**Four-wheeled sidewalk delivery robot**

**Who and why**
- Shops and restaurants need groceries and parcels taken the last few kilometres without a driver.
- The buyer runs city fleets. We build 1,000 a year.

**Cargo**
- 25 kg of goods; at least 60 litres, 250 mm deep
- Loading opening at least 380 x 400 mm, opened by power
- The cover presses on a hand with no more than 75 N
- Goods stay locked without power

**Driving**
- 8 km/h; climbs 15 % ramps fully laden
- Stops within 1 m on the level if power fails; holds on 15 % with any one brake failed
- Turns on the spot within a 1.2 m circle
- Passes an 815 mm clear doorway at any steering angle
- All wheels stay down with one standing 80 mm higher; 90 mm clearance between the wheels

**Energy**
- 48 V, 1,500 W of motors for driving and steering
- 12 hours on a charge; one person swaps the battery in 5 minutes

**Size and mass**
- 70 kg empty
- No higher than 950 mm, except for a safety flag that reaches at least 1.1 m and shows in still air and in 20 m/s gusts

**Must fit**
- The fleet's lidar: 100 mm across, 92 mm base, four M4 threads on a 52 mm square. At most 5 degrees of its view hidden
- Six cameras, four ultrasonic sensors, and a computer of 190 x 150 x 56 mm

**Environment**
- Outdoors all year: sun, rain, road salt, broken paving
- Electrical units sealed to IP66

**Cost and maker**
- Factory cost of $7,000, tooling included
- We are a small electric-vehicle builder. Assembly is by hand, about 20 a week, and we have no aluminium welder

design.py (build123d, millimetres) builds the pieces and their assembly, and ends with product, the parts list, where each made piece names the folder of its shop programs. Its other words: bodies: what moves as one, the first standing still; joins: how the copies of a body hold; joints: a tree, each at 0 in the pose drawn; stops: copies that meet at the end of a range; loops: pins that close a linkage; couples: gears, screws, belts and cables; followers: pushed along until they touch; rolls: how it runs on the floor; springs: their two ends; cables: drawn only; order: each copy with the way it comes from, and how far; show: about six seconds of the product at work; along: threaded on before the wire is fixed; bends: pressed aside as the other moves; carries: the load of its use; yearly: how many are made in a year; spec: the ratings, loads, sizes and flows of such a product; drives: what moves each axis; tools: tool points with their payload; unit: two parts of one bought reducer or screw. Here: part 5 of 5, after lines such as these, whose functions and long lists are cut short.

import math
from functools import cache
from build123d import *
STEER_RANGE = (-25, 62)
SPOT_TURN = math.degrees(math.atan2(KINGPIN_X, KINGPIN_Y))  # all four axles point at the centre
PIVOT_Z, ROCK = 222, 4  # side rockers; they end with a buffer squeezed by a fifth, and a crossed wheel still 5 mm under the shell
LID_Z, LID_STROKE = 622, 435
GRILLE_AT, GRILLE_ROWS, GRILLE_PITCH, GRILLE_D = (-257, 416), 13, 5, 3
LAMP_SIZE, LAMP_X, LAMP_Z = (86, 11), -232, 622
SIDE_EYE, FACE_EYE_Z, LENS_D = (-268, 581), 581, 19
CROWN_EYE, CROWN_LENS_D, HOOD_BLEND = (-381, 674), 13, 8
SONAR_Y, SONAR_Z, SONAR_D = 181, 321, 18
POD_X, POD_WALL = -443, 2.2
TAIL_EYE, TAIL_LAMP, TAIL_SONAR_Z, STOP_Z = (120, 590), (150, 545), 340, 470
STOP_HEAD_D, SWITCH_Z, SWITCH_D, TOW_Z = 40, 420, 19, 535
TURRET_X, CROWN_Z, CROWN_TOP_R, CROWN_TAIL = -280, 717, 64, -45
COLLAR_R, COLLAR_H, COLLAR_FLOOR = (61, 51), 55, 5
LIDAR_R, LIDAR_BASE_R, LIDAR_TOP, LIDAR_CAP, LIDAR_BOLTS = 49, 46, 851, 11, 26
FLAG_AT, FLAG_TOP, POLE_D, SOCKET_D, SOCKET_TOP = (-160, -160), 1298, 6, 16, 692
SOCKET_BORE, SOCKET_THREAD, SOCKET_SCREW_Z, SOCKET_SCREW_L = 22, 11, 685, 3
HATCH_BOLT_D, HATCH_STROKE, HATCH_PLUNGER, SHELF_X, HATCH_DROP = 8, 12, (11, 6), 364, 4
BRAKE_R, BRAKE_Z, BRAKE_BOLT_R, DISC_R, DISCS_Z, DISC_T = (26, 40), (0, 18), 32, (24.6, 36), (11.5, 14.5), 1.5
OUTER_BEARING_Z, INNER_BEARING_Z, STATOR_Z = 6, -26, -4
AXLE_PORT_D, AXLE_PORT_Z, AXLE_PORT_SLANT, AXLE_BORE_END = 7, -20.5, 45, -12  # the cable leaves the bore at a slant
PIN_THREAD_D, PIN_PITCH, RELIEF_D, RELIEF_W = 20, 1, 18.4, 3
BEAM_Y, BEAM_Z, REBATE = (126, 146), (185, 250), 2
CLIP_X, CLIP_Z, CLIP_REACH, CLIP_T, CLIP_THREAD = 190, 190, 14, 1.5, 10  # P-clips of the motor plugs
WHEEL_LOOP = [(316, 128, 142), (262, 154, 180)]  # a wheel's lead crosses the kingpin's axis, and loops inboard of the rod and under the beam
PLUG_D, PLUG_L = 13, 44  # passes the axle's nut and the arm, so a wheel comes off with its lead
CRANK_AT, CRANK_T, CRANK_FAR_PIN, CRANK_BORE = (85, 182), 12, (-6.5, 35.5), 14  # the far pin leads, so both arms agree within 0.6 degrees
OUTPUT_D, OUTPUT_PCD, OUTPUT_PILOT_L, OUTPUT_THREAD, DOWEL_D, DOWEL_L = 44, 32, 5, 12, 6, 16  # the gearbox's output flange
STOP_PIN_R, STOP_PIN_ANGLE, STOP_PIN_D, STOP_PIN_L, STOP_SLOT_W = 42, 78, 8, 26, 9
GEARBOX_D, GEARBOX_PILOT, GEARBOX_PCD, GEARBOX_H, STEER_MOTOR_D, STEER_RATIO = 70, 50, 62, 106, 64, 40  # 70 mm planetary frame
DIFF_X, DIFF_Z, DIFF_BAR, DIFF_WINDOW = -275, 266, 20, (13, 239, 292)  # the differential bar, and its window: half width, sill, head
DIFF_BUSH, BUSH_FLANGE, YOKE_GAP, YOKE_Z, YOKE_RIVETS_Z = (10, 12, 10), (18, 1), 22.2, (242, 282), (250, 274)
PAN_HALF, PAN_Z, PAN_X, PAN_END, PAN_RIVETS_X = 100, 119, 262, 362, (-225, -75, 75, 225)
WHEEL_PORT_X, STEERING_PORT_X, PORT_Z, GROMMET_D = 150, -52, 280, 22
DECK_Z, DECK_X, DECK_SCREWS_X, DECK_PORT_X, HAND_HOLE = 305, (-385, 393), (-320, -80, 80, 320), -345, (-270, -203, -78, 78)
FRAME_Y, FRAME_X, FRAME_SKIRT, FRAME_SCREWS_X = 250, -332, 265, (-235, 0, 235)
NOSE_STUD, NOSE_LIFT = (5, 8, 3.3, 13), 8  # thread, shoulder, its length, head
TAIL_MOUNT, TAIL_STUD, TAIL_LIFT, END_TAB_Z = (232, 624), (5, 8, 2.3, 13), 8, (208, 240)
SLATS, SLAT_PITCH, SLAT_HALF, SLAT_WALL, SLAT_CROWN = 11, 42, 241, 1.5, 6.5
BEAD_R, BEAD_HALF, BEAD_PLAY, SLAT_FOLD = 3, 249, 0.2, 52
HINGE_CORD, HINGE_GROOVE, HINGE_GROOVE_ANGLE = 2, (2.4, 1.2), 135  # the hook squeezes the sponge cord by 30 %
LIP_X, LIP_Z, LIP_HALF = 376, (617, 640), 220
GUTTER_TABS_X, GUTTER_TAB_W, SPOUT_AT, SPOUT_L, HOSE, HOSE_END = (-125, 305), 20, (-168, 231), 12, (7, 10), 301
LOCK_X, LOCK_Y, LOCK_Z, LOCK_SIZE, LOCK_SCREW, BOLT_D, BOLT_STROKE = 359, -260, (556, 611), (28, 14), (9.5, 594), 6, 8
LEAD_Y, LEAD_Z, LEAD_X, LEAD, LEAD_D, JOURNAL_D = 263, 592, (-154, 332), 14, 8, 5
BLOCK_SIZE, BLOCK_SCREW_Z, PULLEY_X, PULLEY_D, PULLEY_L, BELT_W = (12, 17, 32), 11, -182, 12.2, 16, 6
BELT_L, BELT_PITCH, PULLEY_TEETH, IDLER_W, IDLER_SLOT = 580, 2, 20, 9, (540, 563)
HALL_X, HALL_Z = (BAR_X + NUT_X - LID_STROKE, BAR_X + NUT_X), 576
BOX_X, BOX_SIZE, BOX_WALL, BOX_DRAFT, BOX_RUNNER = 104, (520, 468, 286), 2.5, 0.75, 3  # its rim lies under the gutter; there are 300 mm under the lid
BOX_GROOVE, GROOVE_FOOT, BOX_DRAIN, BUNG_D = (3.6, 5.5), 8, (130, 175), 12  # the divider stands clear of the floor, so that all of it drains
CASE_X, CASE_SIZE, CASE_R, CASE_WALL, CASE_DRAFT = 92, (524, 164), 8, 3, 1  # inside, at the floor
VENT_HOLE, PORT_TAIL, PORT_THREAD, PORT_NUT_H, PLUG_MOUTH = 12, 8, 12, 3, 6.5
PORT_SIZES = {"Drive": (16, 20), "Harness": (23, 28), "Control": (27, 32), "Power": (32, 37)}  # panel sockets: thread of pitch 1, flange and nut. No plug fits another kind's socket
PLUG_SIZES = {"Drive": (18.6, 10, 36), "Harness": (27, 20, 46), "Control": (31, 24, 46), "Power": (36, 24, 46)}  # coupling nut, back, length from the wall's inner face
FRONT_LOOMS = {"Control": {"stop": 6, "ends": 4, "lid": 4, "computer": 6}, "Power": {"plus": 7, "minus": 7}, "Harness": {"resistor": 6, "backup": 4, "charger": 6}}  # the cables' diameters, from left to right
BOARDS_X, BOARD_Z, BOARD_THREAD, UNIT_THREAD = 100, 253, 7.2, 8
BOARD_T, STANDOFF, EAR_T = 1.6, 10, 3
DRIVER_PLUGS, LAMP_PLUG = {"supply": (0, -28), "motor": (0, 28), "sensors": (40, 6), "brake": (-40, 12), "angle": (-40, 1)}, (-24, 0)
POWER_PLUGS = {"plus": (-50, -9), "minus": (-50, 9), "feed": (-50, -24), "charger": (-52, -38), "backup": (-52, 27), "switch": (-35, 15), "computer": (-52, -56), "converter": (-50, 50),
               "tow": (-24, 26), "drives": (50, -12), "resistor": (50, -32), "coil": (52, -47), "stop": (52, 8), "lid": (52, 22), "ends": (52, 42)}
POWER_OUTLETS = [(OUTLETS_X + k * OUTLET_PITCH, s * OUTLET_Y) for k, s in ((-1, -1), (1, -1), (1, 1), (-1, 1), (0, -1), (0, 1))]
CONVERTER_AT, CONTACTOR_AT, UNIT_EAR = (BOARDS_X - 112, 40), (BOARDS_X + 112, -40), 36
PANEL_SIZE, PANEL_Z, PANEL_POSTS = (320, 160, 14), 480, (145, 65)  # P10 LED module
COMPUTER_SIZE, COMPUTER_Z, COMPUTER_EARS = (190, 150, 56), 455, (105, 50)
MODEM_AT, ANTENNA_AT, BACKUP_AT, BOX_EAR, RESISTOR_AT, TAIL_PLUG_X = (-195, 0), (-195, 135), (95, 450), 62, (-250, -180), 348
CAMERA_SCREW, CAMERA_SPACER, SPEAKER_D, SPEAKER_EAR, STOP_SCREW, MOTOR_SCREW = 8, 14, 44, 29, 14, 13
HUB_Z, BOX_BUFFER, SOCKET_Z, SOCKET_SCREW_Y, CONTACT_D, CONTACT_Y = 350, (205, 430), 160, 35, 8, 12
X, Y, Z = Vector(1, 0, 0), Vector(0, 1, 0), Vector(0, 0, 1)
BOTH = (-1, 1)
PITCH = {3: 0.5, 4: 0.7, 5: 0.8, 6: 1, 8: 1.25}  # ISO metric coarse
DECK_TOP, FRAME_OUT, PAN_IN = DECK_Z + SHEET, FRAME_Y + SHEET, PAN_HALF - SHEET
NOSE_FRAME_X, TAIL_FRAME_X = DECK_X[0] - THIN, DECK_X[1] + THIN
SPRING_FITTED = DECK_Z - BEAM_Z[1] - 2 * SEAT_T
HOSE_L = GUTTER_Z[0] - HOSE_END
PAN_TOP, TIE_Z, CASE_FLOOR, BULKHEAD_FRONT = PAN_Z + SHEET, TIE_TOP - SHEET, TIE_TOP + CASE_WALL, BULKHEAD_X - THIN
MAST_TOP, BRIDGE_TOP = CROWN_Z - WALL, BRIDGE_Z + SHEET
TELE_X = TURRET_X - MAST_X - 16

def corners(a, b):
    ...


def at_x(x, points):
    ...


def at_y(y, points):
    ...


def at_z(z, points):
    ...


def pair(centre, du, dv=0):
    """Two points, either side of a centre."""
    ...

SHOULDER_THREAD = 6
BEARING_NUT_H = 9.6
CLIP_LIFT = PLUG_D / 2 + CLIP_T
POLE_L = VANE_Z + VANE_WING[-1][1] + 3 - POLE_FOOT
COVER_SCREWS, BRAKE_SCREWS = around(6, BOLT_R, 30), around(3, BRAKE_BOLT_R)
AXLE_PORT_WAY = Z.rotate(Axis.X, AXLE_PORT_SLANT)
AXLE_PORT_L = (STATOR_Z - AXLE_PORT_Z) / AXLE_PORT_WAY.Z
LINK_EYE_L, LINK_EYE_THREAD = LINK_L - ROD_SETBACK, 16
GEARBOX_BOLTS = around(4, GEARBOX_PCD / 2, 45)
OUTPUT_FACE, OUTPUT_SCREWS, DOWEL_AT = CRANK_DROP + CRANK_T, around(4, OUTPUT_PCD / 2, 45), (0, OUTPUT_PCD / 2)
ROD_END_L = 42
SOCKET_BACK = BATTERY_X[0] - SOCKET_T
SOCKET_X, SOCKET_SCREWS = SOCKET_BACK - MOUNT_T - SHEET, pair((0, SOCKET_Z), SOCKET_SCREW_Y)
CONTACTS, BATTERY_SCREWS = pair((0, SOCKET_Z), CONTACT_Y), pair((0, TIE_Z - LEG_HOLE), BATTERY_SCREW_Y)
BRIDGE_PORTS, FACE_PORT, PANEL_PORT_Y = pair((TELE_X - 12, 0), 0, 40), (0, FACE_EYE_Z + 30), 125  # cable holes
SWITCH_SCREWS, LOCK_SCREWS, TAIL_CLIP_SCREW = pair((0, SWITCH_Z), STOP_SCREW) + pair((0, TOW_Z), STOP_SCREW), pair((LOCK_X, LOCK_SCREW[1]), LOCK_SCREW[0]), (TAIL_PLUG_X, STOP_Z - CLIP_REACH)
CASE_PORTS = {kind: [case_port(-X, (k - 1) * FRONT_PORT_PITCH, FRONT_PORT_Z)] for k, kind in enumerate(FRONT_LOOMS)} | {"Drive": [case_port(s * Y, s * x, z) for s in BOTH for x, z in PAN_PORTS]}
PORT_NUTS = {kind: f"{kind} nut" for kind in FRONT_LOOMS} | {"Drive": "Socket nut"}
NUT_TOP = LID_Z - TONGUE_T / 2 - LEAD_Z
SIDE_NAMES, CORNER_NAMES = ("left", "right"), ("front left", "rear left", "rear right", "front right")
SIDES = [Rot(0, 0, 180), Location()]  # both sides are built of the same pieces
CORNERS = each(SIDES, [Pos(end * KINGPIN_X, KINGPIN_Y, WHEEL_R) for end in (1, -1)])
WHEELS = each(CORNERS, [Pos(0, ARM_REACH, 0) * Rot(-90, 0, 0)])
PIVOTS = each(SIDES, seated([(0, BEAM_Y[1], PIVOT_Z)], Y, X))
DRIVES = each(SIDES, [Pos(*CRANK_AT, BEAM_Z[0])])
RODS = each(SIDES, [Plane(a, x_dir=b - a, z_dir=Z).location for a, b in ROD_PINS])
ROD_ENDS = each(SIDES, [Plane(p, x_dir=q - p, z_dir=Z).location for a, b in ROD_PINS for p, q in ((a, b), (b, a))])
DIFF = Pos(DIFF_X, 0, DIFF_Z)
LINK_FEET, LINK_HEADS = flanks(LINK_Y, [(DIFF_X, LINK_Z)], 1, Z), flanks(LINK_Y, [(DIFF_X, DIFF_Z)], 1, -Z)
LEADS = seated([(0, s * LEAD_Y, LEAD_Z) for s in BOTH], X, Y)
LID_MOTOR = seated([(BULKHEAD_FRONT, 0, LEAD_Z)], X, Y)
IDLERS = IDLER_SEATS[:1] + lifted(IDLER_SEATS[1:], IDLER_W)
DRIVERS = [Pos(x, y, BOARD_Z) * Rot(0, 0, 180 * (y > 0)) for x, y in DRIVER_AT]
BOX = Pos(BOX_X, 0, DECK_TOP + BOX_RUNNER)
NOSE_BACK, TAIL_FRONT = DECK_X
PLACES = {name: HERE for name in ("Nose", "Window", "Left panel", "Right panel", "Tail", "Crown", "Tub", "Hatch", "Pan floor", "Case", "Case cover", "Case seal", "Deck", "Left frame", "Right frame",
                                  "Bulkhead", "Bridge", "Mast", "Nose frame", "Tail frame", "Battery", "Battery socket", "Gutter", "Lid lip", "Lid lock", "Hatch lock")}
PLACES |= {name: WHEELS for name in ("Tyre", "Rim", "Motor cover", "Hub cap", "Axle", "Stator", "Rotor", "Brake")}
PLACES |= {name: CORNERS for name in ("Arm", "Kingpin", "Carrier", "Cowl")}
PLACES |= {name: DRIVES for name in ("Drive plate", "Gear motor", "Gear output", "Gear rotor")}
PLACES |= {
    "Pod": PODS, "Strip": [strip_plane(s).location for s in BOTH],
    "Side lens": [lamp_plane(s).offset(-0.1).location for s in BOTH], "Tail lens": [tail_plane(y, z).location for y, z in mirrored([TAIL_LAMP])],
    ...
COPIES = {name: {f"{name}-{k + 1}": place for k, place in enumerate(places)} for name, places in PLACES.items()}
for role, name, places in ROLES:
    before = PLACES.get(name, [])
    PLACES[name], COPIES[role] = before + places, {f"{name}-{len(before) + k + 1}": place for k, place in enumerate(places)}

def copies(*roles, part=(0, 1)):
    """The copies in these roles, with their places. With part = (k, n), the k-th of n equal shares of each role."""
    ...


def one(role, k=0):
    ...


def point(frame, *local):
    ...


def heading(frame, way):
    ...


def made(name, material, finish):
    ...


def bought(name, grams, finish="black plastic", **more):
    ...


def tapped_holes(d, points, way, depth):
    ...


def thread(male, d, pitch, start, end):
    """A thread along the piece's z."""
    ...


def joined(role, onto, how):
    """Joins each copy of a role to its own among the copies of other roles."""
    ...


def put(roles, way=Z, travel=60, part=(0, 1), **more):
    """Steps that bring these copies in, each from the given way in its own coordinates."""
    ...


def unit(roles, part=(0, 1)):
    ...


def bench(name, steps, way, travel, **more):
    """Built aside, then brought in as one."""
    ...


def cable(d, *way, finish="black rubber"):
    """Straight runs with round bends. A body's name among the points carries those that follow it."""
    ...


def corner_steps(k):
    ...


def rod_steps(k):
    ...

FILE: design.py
def rocker_steps(k):
    part, out, name = (k, 2), heading(SIDES[k], Y), SIDE_NAMES[k]
    pivot = unit("Pivot housing", part) + put("inboard inner rings, inboard outer rings", -Z, 30, part) + put("pivot spacers", Z, 90, part) + put("outboard inner rings, outboard outer rings", Z, 30, part)
    drive = (unit("Gear motor, Gear output, Gear rotor", part) + put("Drive plate", -Z, 40, part) + put("gearbox bolts", Z, 40, part)
             + bench(name + " crank", unit("Crank", part) + put("Crank dowel, Stop pin", Z, 30, part), -Z, 40) + put("crank screws", Z, 30, part))
    link = unit("Link eye, Link ball", part) + bench(name + " link end", unit("link ends, bar balls", part) + put("link nuts", -Z, 30, part), Z, 30)
    steps = unit("Beam", part) + bench(name + " pivot", pivot, out, 30) + put("housing bolts", Z, 50, part) + bench(name + " drive", drive, out, 70) + put("plate bolts", Z, 50, part) + put("lower seats", Z, 60, part)
    steps += put("beam spacers", Z, 30, part) + bench(name + " link", link, out, 30) + put("beam pins", Z, 50, part)
    for corner in (2 * k, 2 * k + 1):
        steps += bench(CORNER_NAMES[corner] + " corner", corner_steps(corner), out, 150) + put("carrier bolts", Z, 50, (corner, 4))
        steps += put("crank pin washers, arm pin washers", -Z, 170, (corner, 4))
        steps += bench(CORNER_NAMES[corner] + " rod", rod_steps(corner), -Z, 170) + put("crank pins, arm pins", Z, 150, (corner, 4))
        steps += bench(CORNER_NAMES[corner] + " plug", unit("Clip", (corner, 4)) + put("Motor plug", Z, 40, (corner, 4)), out, 30) + put("clip screws", Z, 30, (corner, 4))
    return steps


def frame_steps(k):
    part = (k, 2)
    hall = [] if k else put("Hall switch", Z, 30) + put("Hall screws", Z, 30)
    return (unit(("Left frame", "Right frame")[k]) + put("frame nuts", Z, 40, part) + put("frame tab nuts", Z, 20, part) + put("frame posts", -Z, 40, part)
            + put("Inner rail", Y * (1 - 2 * k), 40, part) + put("Outer rail", Y * (1 - 2 * k), 40, part) + put("rail screws", Z, 20, part)
            + put("side cameras, Speaker", Z, 30, part) + put("Lamp board", Z, 20, (k, 4)) + put("side camera screws, speaker screws", Z, 40, part) + put("lamp screws", Z, 30, (k, 4)) + hall
            + bench(SIDE_NAMES[k] + " tail plug", unit("tail clips", part) + put("Tail plug", Z, 40, part), Y * BOTH[k], 30) + put("tail clip screws", Z, 30, part)
            + bench(SIDE_NAMES[k] + " lead screw", lead_steps(k), Y * BOTH[k], 40) + put("block screws", Z, 50, part))


def lead_steps(k):
    part = (k, 2)
    return (unit("Lead screw, Lead nut", part) + put("Screw block", -Z, 60, (2 * k, 4)) + put("Screw block", Z, 30, (2 * k + 1, 4))
            + put("Pulley", Z * (1 - 2 * k), 50, (k, 4)) + put("Set screw", Z, 40, (k, 4)))


def assembly_order():
    outward = [Y * s for s in BOTH]
    case = (unit("Case") + put("Vent plug", Z, 20) + put("Driver board, Power board, Converter, Contactor", Z, 70) + put("board screws, unit screws", Z, 70)
            + put("Power socket, Control socket, Harness socket, Drive socket", -Z, PORT_THREAD + 1) + put("Power nut, Control nut, Harness nut, Socket nut", Z, 20) + put("Case seal", Z, 20))
    differential = unit("Differential bar") + put("Bush", Z, 20) + put("Yoke sleeve", Z, 40) + put("Yoke", X, 40) + put("Yoke washer", Z, 40) + put("yoke screw", Z, 70) + put("Yoke nut", Z, 40)
    lock = unit("lock yoke") + put("hatch lock nuts", Z, 40) + put("Hatch lock, Hatch bolt", X, 30) + put("hatch lock screws", Z, 40)
    deck = unit("Deck") + put("deck nuts, resistor nuts", Z, 30) + put("Brake resistor, Buffer spacer", Z, 30) + put("Rocker buffer", Z, 30) + put("resistor screws, buffer screws", Z, 40)
    bulkhead = (unit("Bulkhead") + put("bulkhead nuts, bulkhead tab nuts", Z, 60) + put("Backup battery", Z, 40) + put("bulkhead screws", Z, 50) + put("Lid motor, Lid motor shaft", -Z, 70) + put("lid motor screws", Z, 60)
                + put("Pulley", -Z, 60, (2, 4)) + put("Pulley", Z, 60, (3, 4)) + put("Set screw", Z, 30, (1, 2)) + put("Idler spacer", Z, 60)
                + put("Idler stud, Idler", Z, 60, (0, 2)) + put("Idler stud, Idler", Z, 60, (1, 2)) + put("left idler screw, right idler screw", Z, 70)
                + put("front buffer spacer", Z, 60) + put("front buffer", Z, 60) + put("front buffer screw", Z, 90))
    curtain = unit("Closing bar") + [step for k in range(SLATS) for step in put("Hinge seal", Y, 540, (k, SLATS)) + put("Slat", Y, 540, (k, SLATS))]
    bridge = unit("Bridge") + put("bridge nuts, bridge grommets", Z, 60) + put("Tele camera", Z, 70) + put("tele screws", Z, 30) + put("Modem, Antenna", Z, 50) + put("modem screws", Z, 50)
    turret = (unit("Mast") + put("mast grommet", Z, 20) + put("Crown", Z, 80) + put("Collar", Z, 20) + put("Lidar, Lidar window", Z, 70) + put("lidar screws", Z, 90)
              + bench("bridge", bridge, -Z, 80, path=[[10, 0, 0], [0, 0, -80]]) + put("mast rivets", Z, 70) + put("Flag socket", Z, 90) + put("flag screw", Z, 70))
    nose = (unit("Nose frame") + put("nose mount nuts, computer nuts", Z, 50) + put("nose grommets, nose studs", Z, 20) + put("LED module, Camera spacer", Z, 50) + put("face camera", Z, 50) + put("LED screws, face camera screws", Z, 40)
            + put("Computer", Z, 30) + put("computer screws", Z, 80))
    for k in (0, 1):
        nose += bench(SIDE_NAMES[k] + " pod", unit("Pod", (k, 2)) + put("front sonars", -Z, 80, (k, 2)), -X, 80) + put("pod screws", Z, 80, (k, 2))
    nose += bench("nose shell", unit("Nose") + put("Window", -X, 60), -X, 170) + put("nose screws", Z, 150)
    tail_shell = unit("Tail") + put("Tail lens, rear sonars", -Z, 100)
    tail = (unit("Tail frame") + put("tail nuts, tail foot nuts", Z, 20) + put("tail posts", -Z, 20) + put("Lid lip", -X, 30) + put("tail cameras, Stop button, Main switch, Tow button, Rear hub, box buffers", Z, 30) + put("Lamp board", Z, 30, (1, 2))
            + put("tail unit screws, rear hub screws, box buffer screws", Z, 50) + put("lamp screws", Z, 40, (1, 2)) + bench("tail shell", tail_shell, X, 100) + put("tail screws", Z, 80))

    steps = unit("Pan floor") + put("floor nuts", Z, 70) + put("Socket mount", -Z, 20) + put("Battery socket", X, 50) + put("socket screws", Z, 30) + put("Contact", -Z, 40)
    for k in (0, 1):
        side = unit("Pan side", (k, 2)) + put("pan top nuts, pan end nuts", Z, 30, (k, 2)) + put("Shaft flange", Z, 20, (k, 2)) + put("flange screws", Z, 50, (k, 2))
        side += put("Pack guide", -X, 40, (k, 2)) + put("guide screws", Z, 60, (k, 2))
        if k:
            steps += put("Tie", Z, 100, (0, 2)) + bench("rear tie", unit("Tie", (1, 2)) + put("battery nuts", Z, 30), Z, 100) + put("tie rivets", Z, 60, (0, 2))
            steps += put("Cross shaft", Z, 400) + put("Shaft tube", Z, 330) + bench("differential", differential, Y, 370) + bench("hatch lock", lock, X, 60) + put("yoke rivets", Z, 60, (0, 2))
        steps += bench(SIDE_NAMES[k] + " pan side", side, outward[k], 140) + put("pan rivets", Z, 60, (k, 2))
    steps += put("tie rivets, yoke rivets", Z, 60, (1, 2)) + put("Charging receiver", Z, 20) + put("receiver screws", Z, 30)
    from_above = [heading(CASE_PORTS["Power"][0].location, 29 * Z), [0, 0, 60]]
    steps += bench("case", case, Z, 80) + put("Drive plug", Z, 20) + put("Power plug, Control plug, Harness plug", Z, 70, path=from_above)
    for k in (0, 1):
        steps += bench(SIDE_NAMES[k] + " rocker", rocker_steps(k), outward[k], 120) + put("pivot nuts", Z, 140, (k, 2)) + put("bar spacers", -X, 50, (k, 2)) + put("bar pins", Z, 200, (k, 2))
    steps += put("Spring", Z, 70) + put("upper seats", -Z, 30) + bench("deck", deck, Z, 60) + put("deck screws, lug screws", Z, 50) + put("Case cover", Z, 20) + put("case screws", Z, 30)
    steps += bench("bulkhead", bulkhead, Z, 50) + put("foot rivets", Z, 330)
    for k in (0, 1):
        steps += put("Gutter", Z, 80, path=[[0, 14, 0], [0, 0, 80]]) + bench("curtain", curtain, Y, 560) if k else []
        steps += bench(SIDE_NAMES[k] + " frame", frame_steps(k), outward[k], 120) + put("skirt screws, bulkhead mounts", Z, 100, (k, 2))
    steps += put("tongue screws", Z, 50) + [{"put": [belt], "in_place": "threaded"} for belt in COPIES["Belt"]]
    steps += put("Lid lock, Lock bolt", -Y, 40, path=[[0, 0, -10], [0, -40, 0]]) + put("lock screws", Z, 40) + put("Drain hose", -Z, HOSE_L)
    steps += bench("turret", turret, Z, 70) + put("bridge screws", Z, 90)
    for k, panel in enumerate(("Left panel", "Right panel")):  # screwed while the front bay is still open
        steps += bench(panel.lower(), unit(panel) + put("Side lens", -Z, 40, (k, 2)), outward[k], 90) + put("panel screws", Z, 40, (k, 2))
    steps += bench("nose", nose, -X, 180, path=[[0, 0, NOSE_LIFT], [-180, 0, 0]]) + put("nose mounts", Z, 60)
    steps += bench("box", unit("Cargo box") + put("Bung", Z, 320) + put("Divider", Y, 320), X, 640) + put("Tail stud", Z, 20)
    steps += bench("tail", tail, X, 130, path=[[0, 0, TAIL_LIFT], [130, 0, 0]]) + put("Tail spacer", Z, 80) + put("tail mounts, corner screws", Z, 100)
    steps += bench("tub", unit("Tub") + put("Strip", Z, 30) + put("strip screws", Z, 40), -Z, 320) + put("tub screws", Z, 130)
    steps += put("Battery", X, 740) + put("battery screws", Z, 220)
    steps += put("Hatch", X, 200, path=[[10, 0, 0], [0, 0, -HATCH_DROP], [190, 0, 0]], aside={"Hatch bolt-1": [0, 0, -HATCH_STROKE]}) + put("hatch screws", Z, 110)
    return steps + bench("flag", unit("Pole") + put("Pole sleeve", -Z, 60) + put("Ferrule", Z, 200) + put("Vane", Z, 190), Z, 200) + put("Flag set screw", Z, 20)


def bodies_and_joints():
    bodies, joints = {"chassis": ["Deck-1"]}, []

    def link(name, on, members, frame, axis, kind="hinge", **more):
        bodies[name] = list(members)
        joints.append({"name": name, "type": kind, "on": on, "moves": name, "at": point(frame), "axis": list(axis), **more})

    for k, side in enumerate(SIDE_NAMES):
        link(f"{side} rocker", "chassis", copies("Beam", "Pivot housing", "inboard outer rings", "outboard outer rings", "housing bolts", "lower seats", "Drive plate", "plate bolts", "Gear motor", "gearbox bolts",
                                                 "Carrier", "carrier bolts", "lower outer rings", "upper outer rings", "Kingpin seal", "Cowl", "cowl screws", "Clip", "Motor plug", "clip screws",
                                                 "Link ball", "beam spacers", "beam pins", part=(k, 2)), PIVOTS[k], Y, range=[-ROCK, ROCK])
        link(f"{side} steering", f"{side} rocker", copies("Gear output", "Crank", "Crank dowel", "Stop pin", "crank screws", "crank balls", "crank pins", "crank pin washers", part=(k, 2)), DRIVES[k], -Z, range=list(STEER_RANGE))
        link(f"{side} steering rotor", f"{side} rocker", copies("Gear rotor", part=(k, 2)), DRIVES[k], -Z)
        link(f"{side} link", f"{side} rocker", copies("Link eye", "link ends", "link nuts", part=(k, 2)), LINK_FEET[k], Z, "ball")
    link("differential", "chassis", copies("Differential bar", "Bush", "bar balls", "bar spacers", "bar pins"), DIFF, X)
    for k, corner in enumerate(CORNER_NAMES):
        side, part = SIDE_NAMES[k // 2], (k, 4)
        link(f"{corner} arm", f"{side} rocker", copies("Arm", "Kingpin", "Sleeve", "lower inner rings", "upper inner rings", "kingpin spacers", "kingpin nuts", "arm balls", "arm pins", "arm pin washers", "Axle", "Axle key", "Axle washer",
                                                       "Axle nut", "Axle seal", "Thrust washer", "Wave washer", "Stator", "Brake", "brake screws", "Read head", "hub inner rings", "cover inner rings", part=part), CORNERS[k], Z if k % 2 else -Z)
        link(f"{corner} wheel", f"{corner} arm", copies("Tyre", "Rim", "Rotor", "Brake disc", "Motor cover", "O-ring", "Hub seal", "Magnet ring", "hub outer rings", "cover outer rings", "cover screws",
                                                        "Tyre ring", "ring screws", "Hub cap", "hub cap screws", part=part), WHEELS[k], Y)
        link(f"{corner} rod", f"{side} steering", [one("Long rod" if k % 2 else "Short rod", k // 2), *copies("Rod end", "Lock nut", part=part)], RODS[k], Z)
    seals = list(COPIES["Hinge seal"])
    link("lock", "chassis", copies("Lock bolt"), PLACES["Lock bolt"][0], -Z, "slide", range=[0, BOLT_STROKE])
    link("hatch bolt", "chassis", copies("Hatch bolt"), PLACES["Hatch bolt"][0], -Z, "slide", range=[0, HATCH_STROKE], holds_by=["Hatch lock-1", "Hatch bolt-1"])
    link("lid", "chassis", [*copies("Closing bar", "Lead nut", "tongue screws"), seals[0]], PLACES["Closing bar"][0], -X, "slide", range=[0, LID_STROKE], after={"lock": BOLT_STROKE})
    for k, (copy, place) in enumerate(COPIES["Slat"].items()):
        link(f"slat {k + 1}", f"slat {k}" if k else "lid", [copy, *seals[k + 1:k + 2]], place, -Y, range=[-2, SLAT_FOLD])
    for k, side in enumerate(SIDE_NAMES):
        link(f"{side} lead screw", "chassis", [one(role, k) for role in ("Lead screw", "Pulley", "Set screw")], LEADS[k], X)
        link(f"{side} idler", "chassis", [one("Idler", k)], IDLERS[k], X)
    link("lid motor", "chassis", ["Lid motor shaft-1", *copies("Pulley", "Set screw", part=(1, 2))], LID_MOTOR[0], X)
    return bodies, joints

def harness():
    top, lanes, over = BOARD_Z + BOARD_T, (PORT_Z, 287, 294, 301), YOKE_Z[1] + 9
    plugs = {name: (BOARDS_X + x, y) for name, (x, y) in POWER_PLUGS.items()}
    front_port, rear_port, loom_end = DECK_PORT_X - 3, HAND_HOLE[0] + 22, PLUG_SIZES["Power"][2]
    cores = {}  # side by side in the back of their plug
    for kind, loom in FRONT_LOOMS.items():
        sizes = list(loom.values())
        cores |= {name: (d, Plane(Pos(0, sum(sizes[:k]) + (d - sum(sizes)) / 2, 0) * CASE_PORTS[kind][0].location)) for k, (name, d) in enumerate(loom.items())}
    lane_y = {name: port.origin.Y for name, (_, port) in cores.items()}
    bay, edge, outside, ahead = NOSE_BACK + 25, COMPUTER_SIZE[0] / 2, FRAME_OUT + 7, FRAME_X - 12
    roof, floor = COMPUTER_Z + COMPUTER_SIZE[1] / 2, COMPUTER_Z - COMPUTER_SIZE[1] / 2
    back, hub_top, contactor = TAIL_FRAME_X + 8, HUB_Z + 25, Pos(CONTACTOR_AT[0] - 28, CONTACTOR_AT[1], PORT_Z - 1)

    def down(x, y, lane):
        return [(x, y, lanes[lane]), (x, y, top)]

    def at_port(port, *depths):
        return [point(port.location, 0, 0, depth) for depth in depths]

    def to_power(name, *way, **more):
        """A cable to its plug on the case's front wall, and the socket's lead to the power board."""
        d, port = cores[name]
        tail = at_port(port, -PORT_TAIL, -PORT_TAIL - 26)
        return [cable(d, *way, *at_port(port, loom_end), **more), cable(d, *tail, (tail[1][0] + 25, lane_y[name], lanes[1]), *down(*plugs[name], 2), **more)]

    def over_bar(name):
        return [(DIFF_X + dx, lane_y[name], over) for dx in (-40, 18)] + at_port(cores[name][1], loom_end + 12)

    def through_deck(name, z):
        return [(rear_port, lane_y[name], z), *at_port(cores[name][1], loom_end + 31)]

    def to_driver(k, port, inside, lane, third, *way):
        """A motor's cable to its plug on the case's side, and the socket's three leads to the driver."""
        end, tail, inner = PLUG_SIZES["Drive"][2], at_port(port, -PORT_TAIL)[0], (port.origin.X, math.copysign(inside, port.origin.Y), lanes[lane])
        motor, *others = [point(DRIVERS[k], *DRIVER_PLUGS[plug], 0)[:2] for plug in ("motor", "sensors", third)]
        return [cable(6, *way, "chassis", *at_port(port, end + 4, end)), cable(6, tail, inner, *down(*motor, lane)), *[cable(3, tail, inner, *down(*plug, 3)) for plug in others]]

    def from_tail(s):
        """A service loop, and round the frame's corner to the in-line plug."""
        y = s * (FRAME_OUT + CLIP_LIFT)
        loop = [(back, s * across, STOP_Z - drop) for across, drop in ((90, 0), (90, 80), (150, 80), (150, 0), (241, 0))]
        return [*loop, (387, y, STOP_Z), (TAIL_PLUG_X + PLUG_L / 2, y, STOP_Z)]

    def along_frame(s):
        return [(x, s * (FRAME_OUT + CLIP_LIFT), STOP_Z) for x in (TAIL_PLUG_X - PLUG_L / 2, ahead - 4)]

    cables = [
        *[run for (y, z), name, finish in zip(CONTACTS, ("plus", "minus"), ("red rubber", "black rubber")) for run in to_power(name, (SOCKET_BACK, y, z), (DIFF_X - 40, y, z), *over_bar(name), finish=finish)],
        *to_power("charger", (-PAN_END, lane_y["charger"], 262), (-345, lane_y["charger"], 262), *over_bar("charger")),
        *to_power("resistor", (RESISTOR_AT[0] + 16, RESISTOR_AT[1] + 30, DECK_TOP + 8), *through_deck("resistor", 324)),
        *to_power("backup", (BULKHEAD_FRONT - 30, BACKUP_AT[0] - 30, BACKUP_AT[1] - 54), *through_deck("backup", 350)),
        *to_power("computer", (front_port - 4, -12, floor), (front_port - 4, -12, over), (-300, lane_y["computer"], over), *over_bar("computer")[1:]),
        *to_power("lid", (rear_port, 0, LEAD_Z - 16), (rear_port, 0, 520), *through_deck("lid", 420)),
        cable(3, (LOCK_X - LOCK_SIZE[0] / 2, -outside, HALL_Z - 3), (HALL_X[1] + 9, -outside, HALL_Z - 3)),
        cable(4, (HALL_X[1] - 9, -outside, HALL_Z), (HALL_X[0] + 9, -outside, HALL_Z)),
        *to_power("ends", (HALL_X[0] - 9, -outside, HALL_Z), (-182, -outside - 3, 552), (-182, -outside - 3, 500), (-182, -186, 490), (rear_port, -186, 480), (rear_port, -186, 390),
                  *through_deck("ends", 390)),
        *[cable(5, (back, 0, low + 15), (back, 0, high - 15), finish="yellow rubber") for low, high in ((SWITCH_Z, STOP_Z), (STOP_Z, TOW_Z))],
        cable(6, (back, -19, STOP_Z), *from_tail(-1), finish="yellow rubber"),
        *to_power("stop", *along_frame(-1), (front_port, -200, 350), (front_port, -24, 350), (front_port, -24, over), (-300, lane_y["stop"], over), *over_bar("stop")[1:], finish="yellow rubber"),
        *[cable(d, *at_port(cores["stop"][1], -PORT_TAIL, -PORT_TAIL - 26), *down(*plugs[name], 3), finish="yellow rubber") for name, d in (("switch", 5), ("tow", 3))],
        cable(6, (CONVERTER_AT[0] + 25, CONVERTER_AT[1], BOARD_Z + 24), (CONVERTER_AT[0] + 25, CONVERTER_AT[1], lanes[3]), *down(*plugs["converter"], 3)),
        *[cable(d, point(contactor, 0, y, 0), point(contactor, -8, y, 0), *down(*plugs[name], 0), finish="red rubber") for name, d, y in (("feed", 7, 0), ("drives", 7, 13), ("coil", 3, -13))],
        *[cable(3, (MODEM_AT[0] + 15 * s, MODEM_AT[1] + 54, BRIDGE_TOP + 10), (ANTENNA_AT[0] + 15 * s, ANTENNA_AT[1] - 30, BRIDGE_TOP + 10)) for s in BOTH],
        cable(5, (MODEM_AT[0] - 40, 30, 670), (*BRIDGE_PORTS[1], 672), (*BRIDGE_PORTS[1], 600), (bay, 42, 560), (bay, 42, roof), finish="blue rubber"),
        cable(6, (TURRET_X, 0, CROWN_Z + COLLAR_FLOOR + 10), (TURRET_X, 0, 690), (-305, -34, 682), (TELE_X - 14, -42, 676), (TELE_X - 14, -42, 600), (bay, -42, 560), (bay, -42, roof)),
        cable(3, (TELE_X, 0, CROWN_EYE[1]), (TELE_X + 18, 0, CROWN_EYE[1]), (TELE_X + 18, -30, 666), (TELE_X - 9, -36, 664), (TELE_X - 9, -36, 600), (bay, -24, 560), (bay, -24, roof)),
        cable(3, (NOSE_FRAME_X - CAMERA_SPACER - 5, 0, FACE_EYE_Z + 12), (NOSE_FRAME_X - CAMERA_SPACER - 5, *FACE_PORT), (bay, *FACE_PORT), (bay, 0, roof)),
        cable(6, (back, 44, hub_top), (back, 44, STOP_Z), *from_tail(1)),
        cable(6, *along_frame(1), (bay, 200, 460), (bay, edge, 460)),
    ]
    for s in BOTH:
        cables += [
            cable(4, (NOSE_FRAME_X - 8, s * PANEL_PORT_Y, PANEL_Z), (bay, s * PANEL_PORT_Y, PANEL_Z), (bay, s * edge, PANEL_Z)),
            cable(3, (POD_X + POD_WALL + 12, s * SONAR_Y, SONAR_Z), (bay, s * SONAR_Y, SONAR_Z), (bay, s * 150, 392), (bay, s * edge, 392)),
            cable(3, (SIDE_EYE[0] - 12, s * (outside - 1), SIDE_EYE[1]), (ahead, s * (outside - 1), SIDE_EYE[1]), (bay, s * 130, 524), (bay, s * edge, 524)),
            cable(2.5, (LAMP_X + LAMP_PLUG[0], s * (outside + BOARD_T), LAMP_Z), (LAMP_X + LAMP_PLUG[0], s * (outside + 8), LAMP_Z - 4), (ahead + 4, s * (outside + 2), 606), (bay, s * 130, 514), (bay, s * edge, 514)),
            cable(3, (GRILLE_AT[0] - SPEAKER_D / 2, s * outside, GRILLE_AT[1]), (ahead, s * outside, GRILLE_AT[1]), (bay, s * 200, 425), (bay, s * edge, 425)),
            cable(3, (back - 2, s * (TAIL_EYE[0] - 12), TAIL_EYE[1]), (back - 2, s * 26, TAIL_EYE[1]), (back - 2, s * 26, hub_top)),
            cable(2.5, (TAIL_FRONT + STANDOFF + BOARD_T, s * (TAIL_LAMP[0] + LAMP_PLUG[0]), TAIL_LAMP[1]), (back + 9, s * (TAIL_LAMP[0] + LAMP_PLUG[0]), TAIL_LAMP[1] - 4), (back + 5, s * 34, 520), (back + 5, s * 34, hub_top)),
            cable(3, (back + 7, s * (SONAR_Y - 11), TAIL_SONAR_Z), (back + 5, s * 140, 366), (back + 2, s * 54, 366)),
        ]
    for k, outlet in enumerate((4, 1, 5, 3, 0, 2)):
        (x, y), lane = POWER_OUTLETS[outlet], 2 if k < 4 else 1
        cables.append(cable(6, *down(*point(DRIVERS[k], *DRIVER_PLUGS["supply"], 0)[:2], lane)[::-1], *down(BOARDS_X + x, y, lane), finish="orange rubber"))
    for k, corner in enumerate(CORNER_NAMES):
        end, side = 1 - 2 * (k % 2), SIDES[k // 2]
        at = lambda x, y, z: point(side, end * x, y, z)
        rocker, clip = f"{SIDE_NAMES[k // 2]} rocker", (BEAM_Y[1] + CLIP_LIFT, CLIP_Z + CLIP_REACH)
        hub, lead = lambda *way: [f"{corner} arm", *[point(WHEELS[k], *p) for p in way]], STATOR_Z - 5
        cables.append(cable(1.5, *hub((6, -19, STATOR_Z), (6, -19, lead), (0, -BRAKE_BOLT_R, lead), (0, -BRAKE_BOLT_R, BRAKE_Z[0]))))
        cables.append(cable(1.5, *hub((-6, -19, STATOR_Z), (-6, -19, lead), (-22, -9, lead), (-22, 14, lead), (-10, 21, lead))))
        cables.append(cable(6, *hub(Z * AXLE_PORT_Z + AXLE_PORT_WAY * AXLE_PORT_L, (0, 0, AXLE_PORT_Z)), point(CORNERS[k]),
                            rocker, *[at(*p) for p in WHEEL_LOOP], at(CLIP_X + 50, *clip), at(CLIP_X + PLUG_L / 2, *clip)))
        cables += to_driver(k, CASE_PORTS["Drive"][k + k // 2], 56, 1, "brake",
                            rocker, at(CLIP_X - PLUG_L / 2, *clip), at(CLIP_X - 50, *clip), at(WHEEL_PORT_X, clip[0] + 10, PORT_Z))
    for k, side in enumerate(SIDES):
        cables += to_driver(4 + k, CASE_PORTS["Drive"][3 * k + 2], 32, 1, "angle", f"{SIDE_NAMES[k]} rocker", point(DRIVES[k], -STEER_MOTOR_D / 2, 0, 88), point(side, STEERING_PORT_X, CRANK_AT[1], PORT_Z - 4))
    return cables


WHITE, SLATE, BLACK, DARK = "#eef1f2 plastic", "#1f2e33 plastic", "#16181b paint", "#24272a paint"
STEERING_UNIT = "sealed planetary gear motor 48 V 250 W, 40:1, output flange on a crossed roller bearing for 5 kN and 200 N m, absolute RS-485 encoder at the output"
BRAKE_UNIT, LOCK_UNIT = "spring-applied twin-disc ring brake 24 V 8 W, 12 N m", "sealed solenoid bolt 24 V 8 W, locked without current, with bolt switch"
LEAD_UNIT, IDLER_UNIT, LINK_EYE = "lead screw 8 x 14 with polymer nut", "idler pulley GT2, 20 teeth, on a stud", "rod end with female thread M8, stainless"
LID_UNIT, LIDAR_UNIT, HATCH_UNIT = "sealed gear motor 24 V 20 W with brake and encoder", "sealed lidar 12 V 14 W, 360 degrees", "weatherproof cylinder lock with self-locking deadbolt, 12 mm throw"
EYE_THREADS, SWITCH_THREADS = (tapped_holes(3, pair((0, 0), half), Z, 7) for half in (CAMERA_SCREW, STOP_SCREW))
BODIES, JOINTS = bodies_and_joints()

product = {
    "name": "Four-wheel sidewalk delivery robot",
    "yearly": 1000,
    "pieces": {
        **{name: made(name, "ASA", WHITE) for name in ("Nose", "Left panel", "Right panel", "Tail", "Pod", "Strip", "Crown")},
        **{name: made(name, "ASA", SLATE) for name in ("Tub", "Hatch", "Cowl")},
        **{name: made(name, "aluminium 5052-H32", BLACK) for name in ("Pan side", "Pan floor", "Tie", "Case cover", "Deck", "Left frame", "Right frame", "Bulkhead", "Bridge", "Mast", "Nose frame", "Tail frame", "Yoke", "Tyre ring")},
        **{name: made(name, "aluminium 6061-T6", BLACK) for name in ("Arm", "Carrier", "Beam", "Pivot housing", "Shaft flange", "Drive plate", "Ferrule", "Differential bar")},
        **{name: made(name, "alloy steel 42CrMo4", "zinc steel") for name in ("Axle", "Kingpin")},
        **{name: made(name, "aluminium 6061-T6", DARK) for name in ("Short rod", "Long rod")},
        **{name: made(name, "aluminium A380", BLACK) for name in ("Rim", "Motor cover", "Case")},
        **{name: made(name, "aluminium 6063-T6", "clear anodised aluminium") for name in ("Slat", "Closing bar", "Shaft tube")},
        **{name: made(name, "acetal (POM)", "black plastic") for name in ("Inner rail", "Outer rail", "Screw block", "Spring seat", "Pack guide")},
        **{name: made(name, "FR4", "green") for name in ("Driver board", "Power board", "Lamp board")},
        "Window": made("Window", "PC", "#171c24 plastic"), "Side lens": made("Lens", "PC", "#ffffff plastic"), "Tail lens": made("Lens", "PC", "#c01818 plastic"),
        "Tyre": made("Tyre", "rubber NR", "black rubber"), "Hub cap": made("Hub cap", "ASA", "#1c252c plastic"),
        "Collar": made("Collar", "aluminium 6061-T6", "#7d8e99 paint"), "Flag socket": made("Flag socket", "aluminium 6061-T6", "#dfe3e6 paint"),
        "Pole": bought(f"glass-fibre rod {POLE_D} x {POLE_L}", 35, "#dfe3e6 plastic"), "Vane": made("Vane", "PC", "#d8161e plastic"),
        "Cargo box": made("Cargo box", "PP", "#8d949a plastic"), "Divider": made("Divider", "PP", "#8d949a plastic"), "Gutter": made("Gutter", "PP", "black plastic"),
        "Sleeve": made("Sleeve", "stainless steel 304", "stainless steel"), "Cross shaft": made("Cross shaft", "hardened shaft steel", "zinc steel"), "Spring": made("Spring", "spring steel", BLACK),
        **{name: made(name, "aluminium 6061-T6", "aluminium") for name in ("Spacer", "Pivot spacer")}, "Crank": made("Crank", "steel C45", DARK),
        "Pole sleeve": made("Pole sleeve", "stainless steel 304", "stainless steel"),

        "Stator": bought("frameless hub motor 48 V 250 W with Hall sensors and thermistor", 1450, "copper"), "Rotor": bought("frameless hub motor 48 V 250 W with Hall sensors and thermistor", 520, "steel"),
        "Read head": bought("magnetic encoder read head 5 V", 5), "Magnet ring": bought("encoder magnet ring 48 x 56 x 2", 5),
        "Brake": bought(BRAKE_UNIT, 320, "steel", threads=tapped_holes(3, at_z(BRAKE_Z[0], BRAKE_SCREWS), Z, 7)), "Brake disc": bought(BRAKE_UNIT, 11, DARK),
        "Gear motor": bought(STEERING_UNIT, 1150, BLACK, threads=tapped_holes(5, GEARBOX_BOLTS, Z, 11)),
        "Gear output": bought(STEERING_UNIT, 420, "steel", threads=tapped_holes(6, at_z(OUTPUT_FACE, OUTPUT_SCREWS), Z, OUTPUT_THREAD)), "Gear rotor": bought(STEERING_UNIT, 210, "steel"),
        "Rod end": bought("rod end M8, stainless", 30, DARK, threads=[{"male": True, "d": 8, "pitch": PITCH[8], "from": [14, 0, 0], "to": [ROD_END_L, 0, 0]}]),
        "Rod ball": bought("rod end M8, stainless", 9, "stainless steel"),
        "Link eye": bought(LINK_EYE, 38, DARK, threads=tapped_holes(8, [(LINK_EYE_L, 0, 0)], -X, LINK_EYE_THREAD)), "Link ball": bought(LINK_EYE, 9, "stainless steel"),
        "Link spacer": bought("spacer 8.1 x 12 x 4", 2, "stainless steel"), "Yoke sleeve": bought("ground spacer 6.2 x 10 x 22.2", 8.5, "stainless steel"),
        "Bush": bought("flanged polymer bush 10 x 12 x 10", 0.8), "Yoke washer": {"bought": "ISO7089 M6"}, "Yoke nut": {"bought": "ISO7040 M6"},
        "Rocker buffer": bought("rubber buffer 25 x 20, 70 Shore A, with M5 insert", 18, "black rubber", material="rubber", threads=tapped_holes(5, [(0, 0, 0)], Z, 10)),
        "Buffer": bought("rubber buffer 20 x 25 with M5 insert", 14, "black rubber", material="rubber", threads=tapped_holes(5, [(0, 0, 0)], Z, 10)),
        "Buffer spacer": bought("spacer 5.3 x 25 x 14", 18, BLACK), "Tail spacer": bought("spacer 5.3 x 10 x 10", 1.5, "aluminium"),
        "Wave washer": bought("wave washer 17.3 x 23 x 0.3, 1.4 high when free, 50 N at 0.8", 0.4, "steel", material="spring steel", flexible=True),
        "Grommet": bought("grommet 22 mm for 3 mm sheet, EPDM", 2, "black rubber", material="rubber EPDM"),
        "Thin grommet": bought("grommet 22 mm for 2 mm sheet, EPDM", 2, "black rubber", material="rubber EPDM"),
        **{f"{kind} {half}": bought(f"keyed {form} M{PORT_SIZES[kind][0]}, IP67, {poles}", grams, threads=thread(half == "socket", PORT_SIZES[kind][0], 1, start, PORT_THREAD))
           for kind, poles, *masses in (("Power", "2 poles of 100 A", 55, 70), ("Control", "6 poles of 10 A and 24 of 3 A", 35, 42), ("Harness", "7 poles of 25 A and 2 of 3 A", 28, 34), ("Drive", "3 poles of 15 A and 10 for signals", 14, 16))
           for (half, form, start), grams in zip((("socket", "panel socket with flange seal and leads,", 0.5), ("plug", "cable plug", PLUG_MOUTH)), masses)},
        **{PORT_NUTS[kind]: bought(f"slotted ring nut M{d} x 1", grams, "stainless steel", threads=thread(False, d, 1, CASE_WALL, CASE_WALL + PORT_NUT_H)) for (kind, (d, _)), grams in zip(PORT_SIZES.items(), (2.5, 4.5, 5.5, 6.5))},
        "Hinge seal": bought(f"sponge cord {HINGE_CORD} x {2 * SLAT_HALF}, EPDM, slip-coated", 0.9, "black rubber", material="foam"),
        "Lid lip": bought(f"hollow sealing profile 17 x 23 x {2 * LIP_HALF}, EPDM, self-adhesive", 55, "black rubber", material="rubber EPDM"),
        "Drain hose": bought(f"drain hose {HOSE[0]} x {HOSE[1]} x {HOSE_L}, EPDM", 14, "black rubber", material="rubber EPDM"),
        "Bung": bought(f"bung for a {BUNG_D} mm hole, silicone", 1.4, "grey rubber", material="silicone"),
        "Socket mount": bought("flanged isolator bush 6 x 10 x 14, EPDM", 0.6, "black rubber", material="rubber EPDM"),
        "Vent plug": bought(f"push-in membrane vent IP67, {VENT_HOLE} mm hole, EPDM", 1, "black rubber", material="rubber EPDM"),
        "Axle seal": bought("cable seal for an 8 mm bore and a 6 mm cable, silicone", 0.3, "black rubber", material="silicone"),
        "Case seal": bought("O-ring 435 x 2, EPDM", 5, "black rubber", material="rubber EPDM"), "Clip": bought(f"P-clip {PLUG_D} mm, nylon", 1.5),
        "Motor plug": bought("in-line motor plug IP67, keyed, 3 poles of 15 A and 10 for signals", 12), "Tail plug": bought("in-line plug IP67, keyed, 4 poles of 10 A and 6 for signals", 12),
        "Hub seal": bought("lip seal 25 x 40 x 5, NBR", 4, "black rubber", material="rubber NBR"), "Kingpin seal": bought("lip seal 32 x 47 x 6, NBR", 5, "black rubber", material="rubber NBR"),
        "Lead screw": bought(LEAD_UNIT, 205, "stainless steel"), "Lead nut": bought(LEAD_UNIT, 15, threads=tapped_holes(3, [(0, NUT_TOP, s * 6) for s in BOTH], -Y, 9)),
        "Lid motor": bought(LID_UNIT, 220, "steel", threads=tapped_holes(3, pair((0, 0), MOTOR_SCREW), -Z, 7)), "Lid motor shaft": bought(LID_UNIT, 27, "steel"),
        "Pulley": bought("toothed pulley GT2, 20 teeth, 5 mm bore", 6, "aluminium", threads=tapped_holes(3, [(0, 8, PULLEY_L - 4)], -Y, 5.5)),
        "Belt": bought(f"toothed belt GT2, {BELT_W} wide, {BELT_L} long", 5, "black rubber", material="rubber"),
        "Idler": bought(IDLER_UNIT, 4, "aluminium"), "Idler stud": bought(IDLER_UNIT, 7, "steel", threads=tapped_holes(4, [(0, 0, 0)], Z, 10)), "Idler spacer": bought("spacer 4.3 x 10 x 9", 1.6, "aluminium"),
        "Lid lock": bought(LOCK_UNIT, 70, "zinc steel", threads=tapped_holes(4, at_y(-FRAME_OUT, LOCK_SCREWS), -Y, 8)), "Lock bolt": bought(LOCK_UNIT, 18, "stainless steel"),
        "Hatch lock": bought(HATCH_UNIT, 85, "stainless steel"), "Hatch bolt": bought(HATCH_UNIT, 10, "stainless steel"),
        "Hall switch": bought("sealed Hall switch 5 V", 4, threads=tapped_holes(3, [(0, 0, 0)], Z, 7)),
        "Battery": bought("lithium-ion battery pack 48 V 60 Ah in a sealed case, with protection, 80 A fuse, thermistor and heater", 13000),
        "Battery socket": bought("sealed blind-mating battery socket 48 V 100 A", 45, threads=tapped_holes(4, at_x(SOCKET_BACK, SOCKET_SCREWS), X, 8)),
        "Contact": bought("contact pin 8 mm, 100 A", 9, "brass", material="brass C360"),
        "Backup battery": bought("sealed backup battery 24 V 2 Ah with its own charger, protection and thermistor", 420), "Charging receiver": bought("potted wireless charging receiver 48 V 300 W", 210),
        "Converter": bought("DC-DC converter 18-75 V to 12 V, 150 W", 140, BLACK), "Contactor": bought("contactor 48 V 100 A, coil 24 V 3 W", 180),
        "Brake resistor": bought("sealed brake resistor 2.7 ohm in a finned case, for 5 kJ a stop and 100 W on the deck, with thermostat 100 C and thermal fuse", 145, "aluminium"),
        "Computer": bought("sealed GPU computer 12 V 40 W, fanless, with inertial unit and audio amplifier", 1800, BLACK),
        "Modem": bought("sealed LTE modem with satellite receiver 12 V 5 W", 240), "Antenna": bought("sealed LTE and satellite antenna", 70),
        "Rear hub": bought("sealed camera and sensor hub 12 V 2 W", 95),
        "LED module": bought("potted outdoor LED matrix P10, 320 x 160, 5 V 10 W", 450, threads=tapped_holes(4, corners(*PANEL_POSTS), Z, 10)),
        "Lidar": bought(LIDAR_UNIT, 850, "#8b9aa8 paint", threads=tapped_holes(4, corners(LIDAR_BOLTS, LIDAR_BOLTS), Z, 10)), "Lidar window": bought(LIDAR_UNIT, 70, "#07090d plastic"),
        "Camera": bought("sealed camera 12 V 1 W", 20, threads=EYE_THREADS), "Tele camera": bought("sealed traffic light camera 12 V 1 W", 24, threads=EYE_THREADS),
        "Sonar": bought("sealed ultrasonic sensor 12 V 0.3 W", 9, WHITE), "Speaker": bought("waterproof speaker 8 ohm 3 W", 45),
        "Stop button": bought("sealed stop button, 40 mm mushroom, twist to release, 2 NC, 24 V 3 A", 60, "#c01818 plastic", threads=SWITCH_THREADS),
        "Main switch": bought("sealed key switch, tow - off - on, 3 poles, 60 V 10 A", 55, "stainless steel", threads=SWITCH_THREADS),
        "Tow button": bought("sealed push button, 1 NO, 24 V 3 A", 35, "stainless steel", threads=SWITCH_THREADS),

        # The bearings have two rubber seals, and every machine screw has a thread-locking patch.
        **{f"{ring} ring {size}": {"bought": f"BEARING {size}"} for ring in ("Inner", "Outer") for size in (6203, 6005)},
        **{name: {"bought": f"{standard} {name.split()[-1]}"} for name in PLACES for start, standard in (
            ("Screw M", "ISO7380"), ("Cap screw", "ISO4762"), ("Tapping", "TAPPING"), ("Rivet", "RIVET"), ("Clinch", "CLINCH")) if name.startswith(start)},
        **{f"Screw {size}": {"bought": f"ISO7380 {size}", "finish": "blackened stainless steel"} for size in ("M4x10", "M4x12")},
        "Standoff": {"bought": f"STANDOFF M3x{STANDOFF}"}, "Set screw": {"bought": "ISO4026 M3x5"}, "Flag set screw": {"bought": f"ISO4026 M3x{SOCKET_SCREW_L}"}, "O-ring": {"bought": "ORING 133.5x1.5"},
        **{name: {"bought": size, "finish": DARK} for name, size in (("Axle nut", "ISO10511 M16x1.5"), ("Lock nut", "ISO4035 M8"), ("Axle washer", "ISO7089 M16"))},
        "Bearing nut": bought("self-locking bearing nut GUK M20 x 1", 30, DARK, threads=thread(False, PIN_THREAD_D, PIN_PITCH, 0, BEARING_NUT_H)),
        "Pin washer": bought("pin washer DIN 1440, 8 x 16 x 2", 2.3, DARK),
        "Thrust washer": bought("hardened washer 18.2 x 32 x 3", 13, DARK), "Camera spacer": bought("spacer 3.2 x 6 x 14", 0.8, "aluminium"),
        "Axle key": bought("parallel key DIN 6885 5 x 5 x 20", 3.7, "steel"),
        "Crank dowel": bought(f"hardened dowel pin ISO 8734 {DOWEL_D} x {DOWEL_L}", 3.5, "steel"), "Stop pin": bought(f"hardened dowel pin ISO 8734 {STOP_PIN_D} x {STOP_PIN_L}", 10, "steel"),
        **{name: bought(f"flat-head shoulder screw M5, shoulder 8 x {stud[2]}", 4.5, "stainless steel", threads=thread(True, 5, PITCH[5], 0, -SHOULDER_THREAD)) for name, stud in (("Nose stud", NOSE_STUD), ("Tail stud", TAIL_STUD))},
        "Mount screw": bought("flat-head shoulder screw M4, shoulder 6 x 9", 4.5, "stainless steel", threads=thread(True, 4, PITCH[4], 0, -SHOULDER_THREAD)),
    },
    "bodies": BODIES,
    "joins": [
        *[join for role, onto in (
            ("Stator", "Axle"), ("Kingpin", "Arm"), ("hub outer rings", "Rim"), ("cover outer rings", "Motor cover"), ("Hub seal", "Motor cover"), ("lower outer rings", "Carrier"), ("upper outer rings", "Carrier"),
            ("Kingpin seal", "Carrier"), ("inboard outer rings", "Pivot housing"), ("outboard outer rings", "Pivot housing"), ("cover inner rings", "Axle"), ("Tyre", "Rim"),
            ("Contact", "Battery socket"), ("Axle seal", "Axle"), ("pan top nuts", "Pan side"), ("pan end nuts", "Pan side"), ("floor nuts", "Pan floor"), ("bulkhead tab nuts", "Bulkhead"),
            ("deck nuts", "Deck"), ("frame nuts", "Left frame, Right frame"), ("frame tab nuts", "Left frame, Right frame"), ("frame posts", "Left frame, Right frame"),
            ("Crank dowel", "Crank"), ("Stop pin", "Crank"), ("Bush", "Differential bar"), ("bridge nuts", "Bridge"), ("Drain hose", "Gutter"),
            ("resistor nuts", "Deck"), ("hatch lock nuts", "lock yoke"), ("tail foot nuts", "Tail frame"),
            ("bulkhead nuts", "Bulkhead"), ("nose mount nuts", "Nose frame"), ("computer nuts", "Nose frame"), ("tail nuts", "Tail frame"), ("tail posts", "Tail frame")) for join in joined(role, onto, "press")],
        *[join for role, onto in (
            ("Rotor", "Rim"), ("Read head", "Stator"), ("Magnet ring", "Motor cover"), ("Window", "Nose"), ("Side lens", "Left panel, Right panel"), ("Tail lens", "Tail"),
            ("Lid lip", "Tail frame"), ("front sonars", "Pod"), ("rear sonars", "Tail"), ("Pole sleeve", "Pole"), ("Ferrule", "Pole"), ("Vane", "Pole")) for join in joined(role, onto, "glue")],
        *[[seal, leaf, "glue"] for seal, leaf in zip(COPIES["Hinge seal"], copies("Closing bar", "Slat"))],
        *[[nut, "Tie-2", "press"] for nut in COPIES["battery nuts"]],
        *joined("Motor plug", "Clip", "clamp"), *joined("Tail plug", "tail clips", "clamp"), ["Cargo box-1", "Deck-1", "rests"], ["Divider-1", "Cargo box-1", "rests"],
    ],
    "joints": JOINTS,
    "stops": [*[{"joint": f"{SIDE_NAMES[k // 2]} rocker", "at": -ROCK * math.copysign(1, place.position.X), "between": [one("Beam", k // 2), buffer]} for k, (buffer, place) in enumerate(COPIES["Rocker buffer"].items())],
              *[{"joint": f"{side} steering", "at": end, "between": [one("Stop pin", k), one("Drive plate", k)]} for k, side in enumerate(SIDE_NAMES) for end in STEER_RANGE],
              *[{"joint": "lock", "at": end, "between": ["Lock bolt-1", "Lid lock-1"]} for end in (0, BOLT_STROKE)],
              *[{"joint": "hatch bolt", "at": end, "between": ["Hatch bolt-1", "Hatch lock-1"]} for end in (0, HATCH_STROKE)],
              *[{"joint": "lid", "at": end, "between": ["Closing bar-1", "Left frame-1"]} for end in (0, LID_STROKE)]],
    "bends": [[buffer, one("Beam", k // 2)] for k, buffer in enumerate(COPIES["Rocker buffer"])],
    "loops": [*[{"between": [f"{corner} rod", f"{corner} arm"], "at": point(ROD_ENDS[2 * k + 1]), "axis": list(Z)} for k, corner in enumerate(CORNER_NAMES)],
              *[{"between": [f"{side} link", "differential"], "at": point(LINK_HEADS[k]), "type": "ball"} for k, side in enumerate(SIDE_NAMES)]],
    "couples": [
        *[{"follows": f"{side} steering rotor", "drive": f"{side} steering", "ratio": STEER_RATIO, "between": [one("Gear rotor", k), one("Gear output", k)], "unit": True} for k, side in enumerate(SIDE_NAMES)],
        # Both lead screws drive the lid alike; only the left one's nut is listed
        {"follows": "left lead screw", "drive": "lid", "ratio": 360 / LEAD, "between": ["Lead screw-1", "Lead nut-1"], "unit": True},
        {"follows": "lid motor", "drive": "left lead screw", "between": ["Pulley-3", "Pulley-1"], "belt": "Belt-1"},
        {"follows": "right lead screw", "drive": "lid motor", "between": ["Pulley-2", "Pulley-4"], "belt": "Belt-2"},
        *[{"follows": f"{side} idler", "drive": f"{side} lead screw", "between": [one("Idler", k), one("Pulley", k)], "belt": one("Belt", k)} for k, side in enumerate(SIDE_NAMES)],
    ],
    "followers": [{"joint": f"slat {k + 1}", "between": [slat, "Inner rail-1"], "toward": 1} for k, slat in enumerate(COPIES["Slat"])],
    "springs": [{"copy": spring, "from": [f"{SIDE_NAMES[k // 2]} rocker", point(place)], "to": ["chassis", point(place, 0, 0, SPRING_FITTED)]} for k, (spring, place) in enumerate(COPIES["Spring"].items())],
    "drives": [
        *[{"joint": f"{corner} wheel", "by": [one("Stator", k), one("Rotor", k)], "rated": 9, "peak": 27, "speed": 1002, "brake": True} for k, corner in enumerate(CORNER_NAMES)],
        *[{"joint": f"{side} steering", "by": [one("Gear motor", k), one("Gear rotor", k)], "rated": 36, "peak": 90, "speed": 360} for k, side in enumerate(SIDE_NAMES)],
        {"joint": "lid", "by": ["Lid motor-1", "Lid motor shaft-1"], "rated": 40, "peak": 50, "speed": 150, "brake": True},
        {"joint": "lock", "by": ["Lid lock-1", "Lock bolt-1"], "rated": 8, "peak": 12, "speed": 100},
    ],
    "tools": [{"on": "Cargo box-1", "at": point(BOX, 0, 0, BOX_WALL), "payload_kg": 25}],
    "carries": [{"on": ["Cargo box-1"], "newtons": 245}],
    "rolls": {"along": list(-X), "wheels": [[f"{corner} wheel", one("Tyre", k)] for k, corner in enumerate(CORNER_NAMES)]},

    # Rails
    #   48 V, 36 A and 90 A peak: battery with its 80 A fuse, by the 100 A socket, 10 mm2 cables and the two-pole Power plug, to the power board's M5 terminals. The charging receiver feeds it through a diode.
    #     Diodes before the precharge, the 24 V step-down, the backup's charger and the logic block a reversed supply, so the contactor cannot close on one.
    #   48 V switched: precharged through 33 ohm, then through the 100 A contactor to six driver boards, each by a 15 A fuse and an orange cable with CAN. The controller reads this rail, and so sees a welded contactor.
    #     Four drivers work the hub motors and their brakes and read Hall sensors, encoders and thermistors, by an in-line plug and the hollow axle; two work the steering motors and read their absolute encoders by RS-485.
    #     Above 56.8 V a comparator pulses the brake resistor, 21 A, for a pack that is full or cold. If its switch fails short, the controller sees it, and a 10 A fuse blows.
    #   Logic, 7 A: the battery or, when it is out, the 24 V backup battery, each by a fuse, a pole of the main switch and a diode. The backup's charger is fed from the switched battery, 1 A.
    #   24 V, 1.6 A: a step-down on the power board, through the brake resistor's thermostat and, by the yellow cable, the stop button. Behind the button it feeds the lid's lock, its brake and its bridge,
    #     which limits it to 0.85 A or 50 N, and through the watchdog's switch the contactor's coil, the precharge and, by a diode and the orange cables, the four wheel brakes.
    #   Tow, 24 V, 1.3 A: the backup battery, by a 2 A fuse, the main switch at TOW and the tow button, lifts the four brakes. It needs no pack and no controller, and the drives stay cut.
    #   12 V, 10 A: the converter, for the computer. The computer feeds and reads lidar, front and side cameras, front sensors, side lamps, speakers,
    #     LED module, modem with its antenna, and the rear hub, which serves the rear cameras, sensors and lamps.
    #   The Control plug carries the yellow cable, the computer, the lid's motor, its Hall switches and its lock; the Harness plug carries the brake resistor, the backup battery and the charging receiver.
    #   The stop button, the main switch, the thermostat, the watchdog or a dead battery thus cuts the drives at once, and the springs apply the brakes:
    #     4 x 12 N m stop the laden robot from 8 km/h in 0.7 m, or in 1.5 m down 18 %, and any three hold it on 26 %.
    # The keyed plugs on the boards and the bought units aren't drawn, nor is the resin on the lamp boards
    "cables": harness(),
    "order": assembly_order(),
    "show": [
        {"light": True, "seconds": 0.2},
        {"move": {"roll": 500}, "seconds": 1.4},
        {"move": {f"{side} steering": round(SPOT_TURN) for side in SIDE_NAMES}, "seconds": 0.9},
        {"move": {"lock": BOLT_STROKE}, "seconds": 0.1},
        {"move": {"lid": LID_STROKE}, "seconds": 1.6},
        {"move": {"lid": 0}, "seconds": 1.2},
        {"move": {"lock": 0}, "seconds": 0.1},
        {"move": {f"{side} steering": 0 for side in SIDE_NAMES}, "seconds": 0.7},
    ],
    # IP66 holds for the board case, the wheel motors and the sealed units. The shell sheds the rain, the sealed lid leads it into the gutter, and the lamp boards are potted in clear resin with the ends of their leads
    "spec": {"size": [915, 659, FLAG_TOP], "grams": 70000, "volts": 48, "watts": 1500, "ip": 66, "run_hours": 12},
}
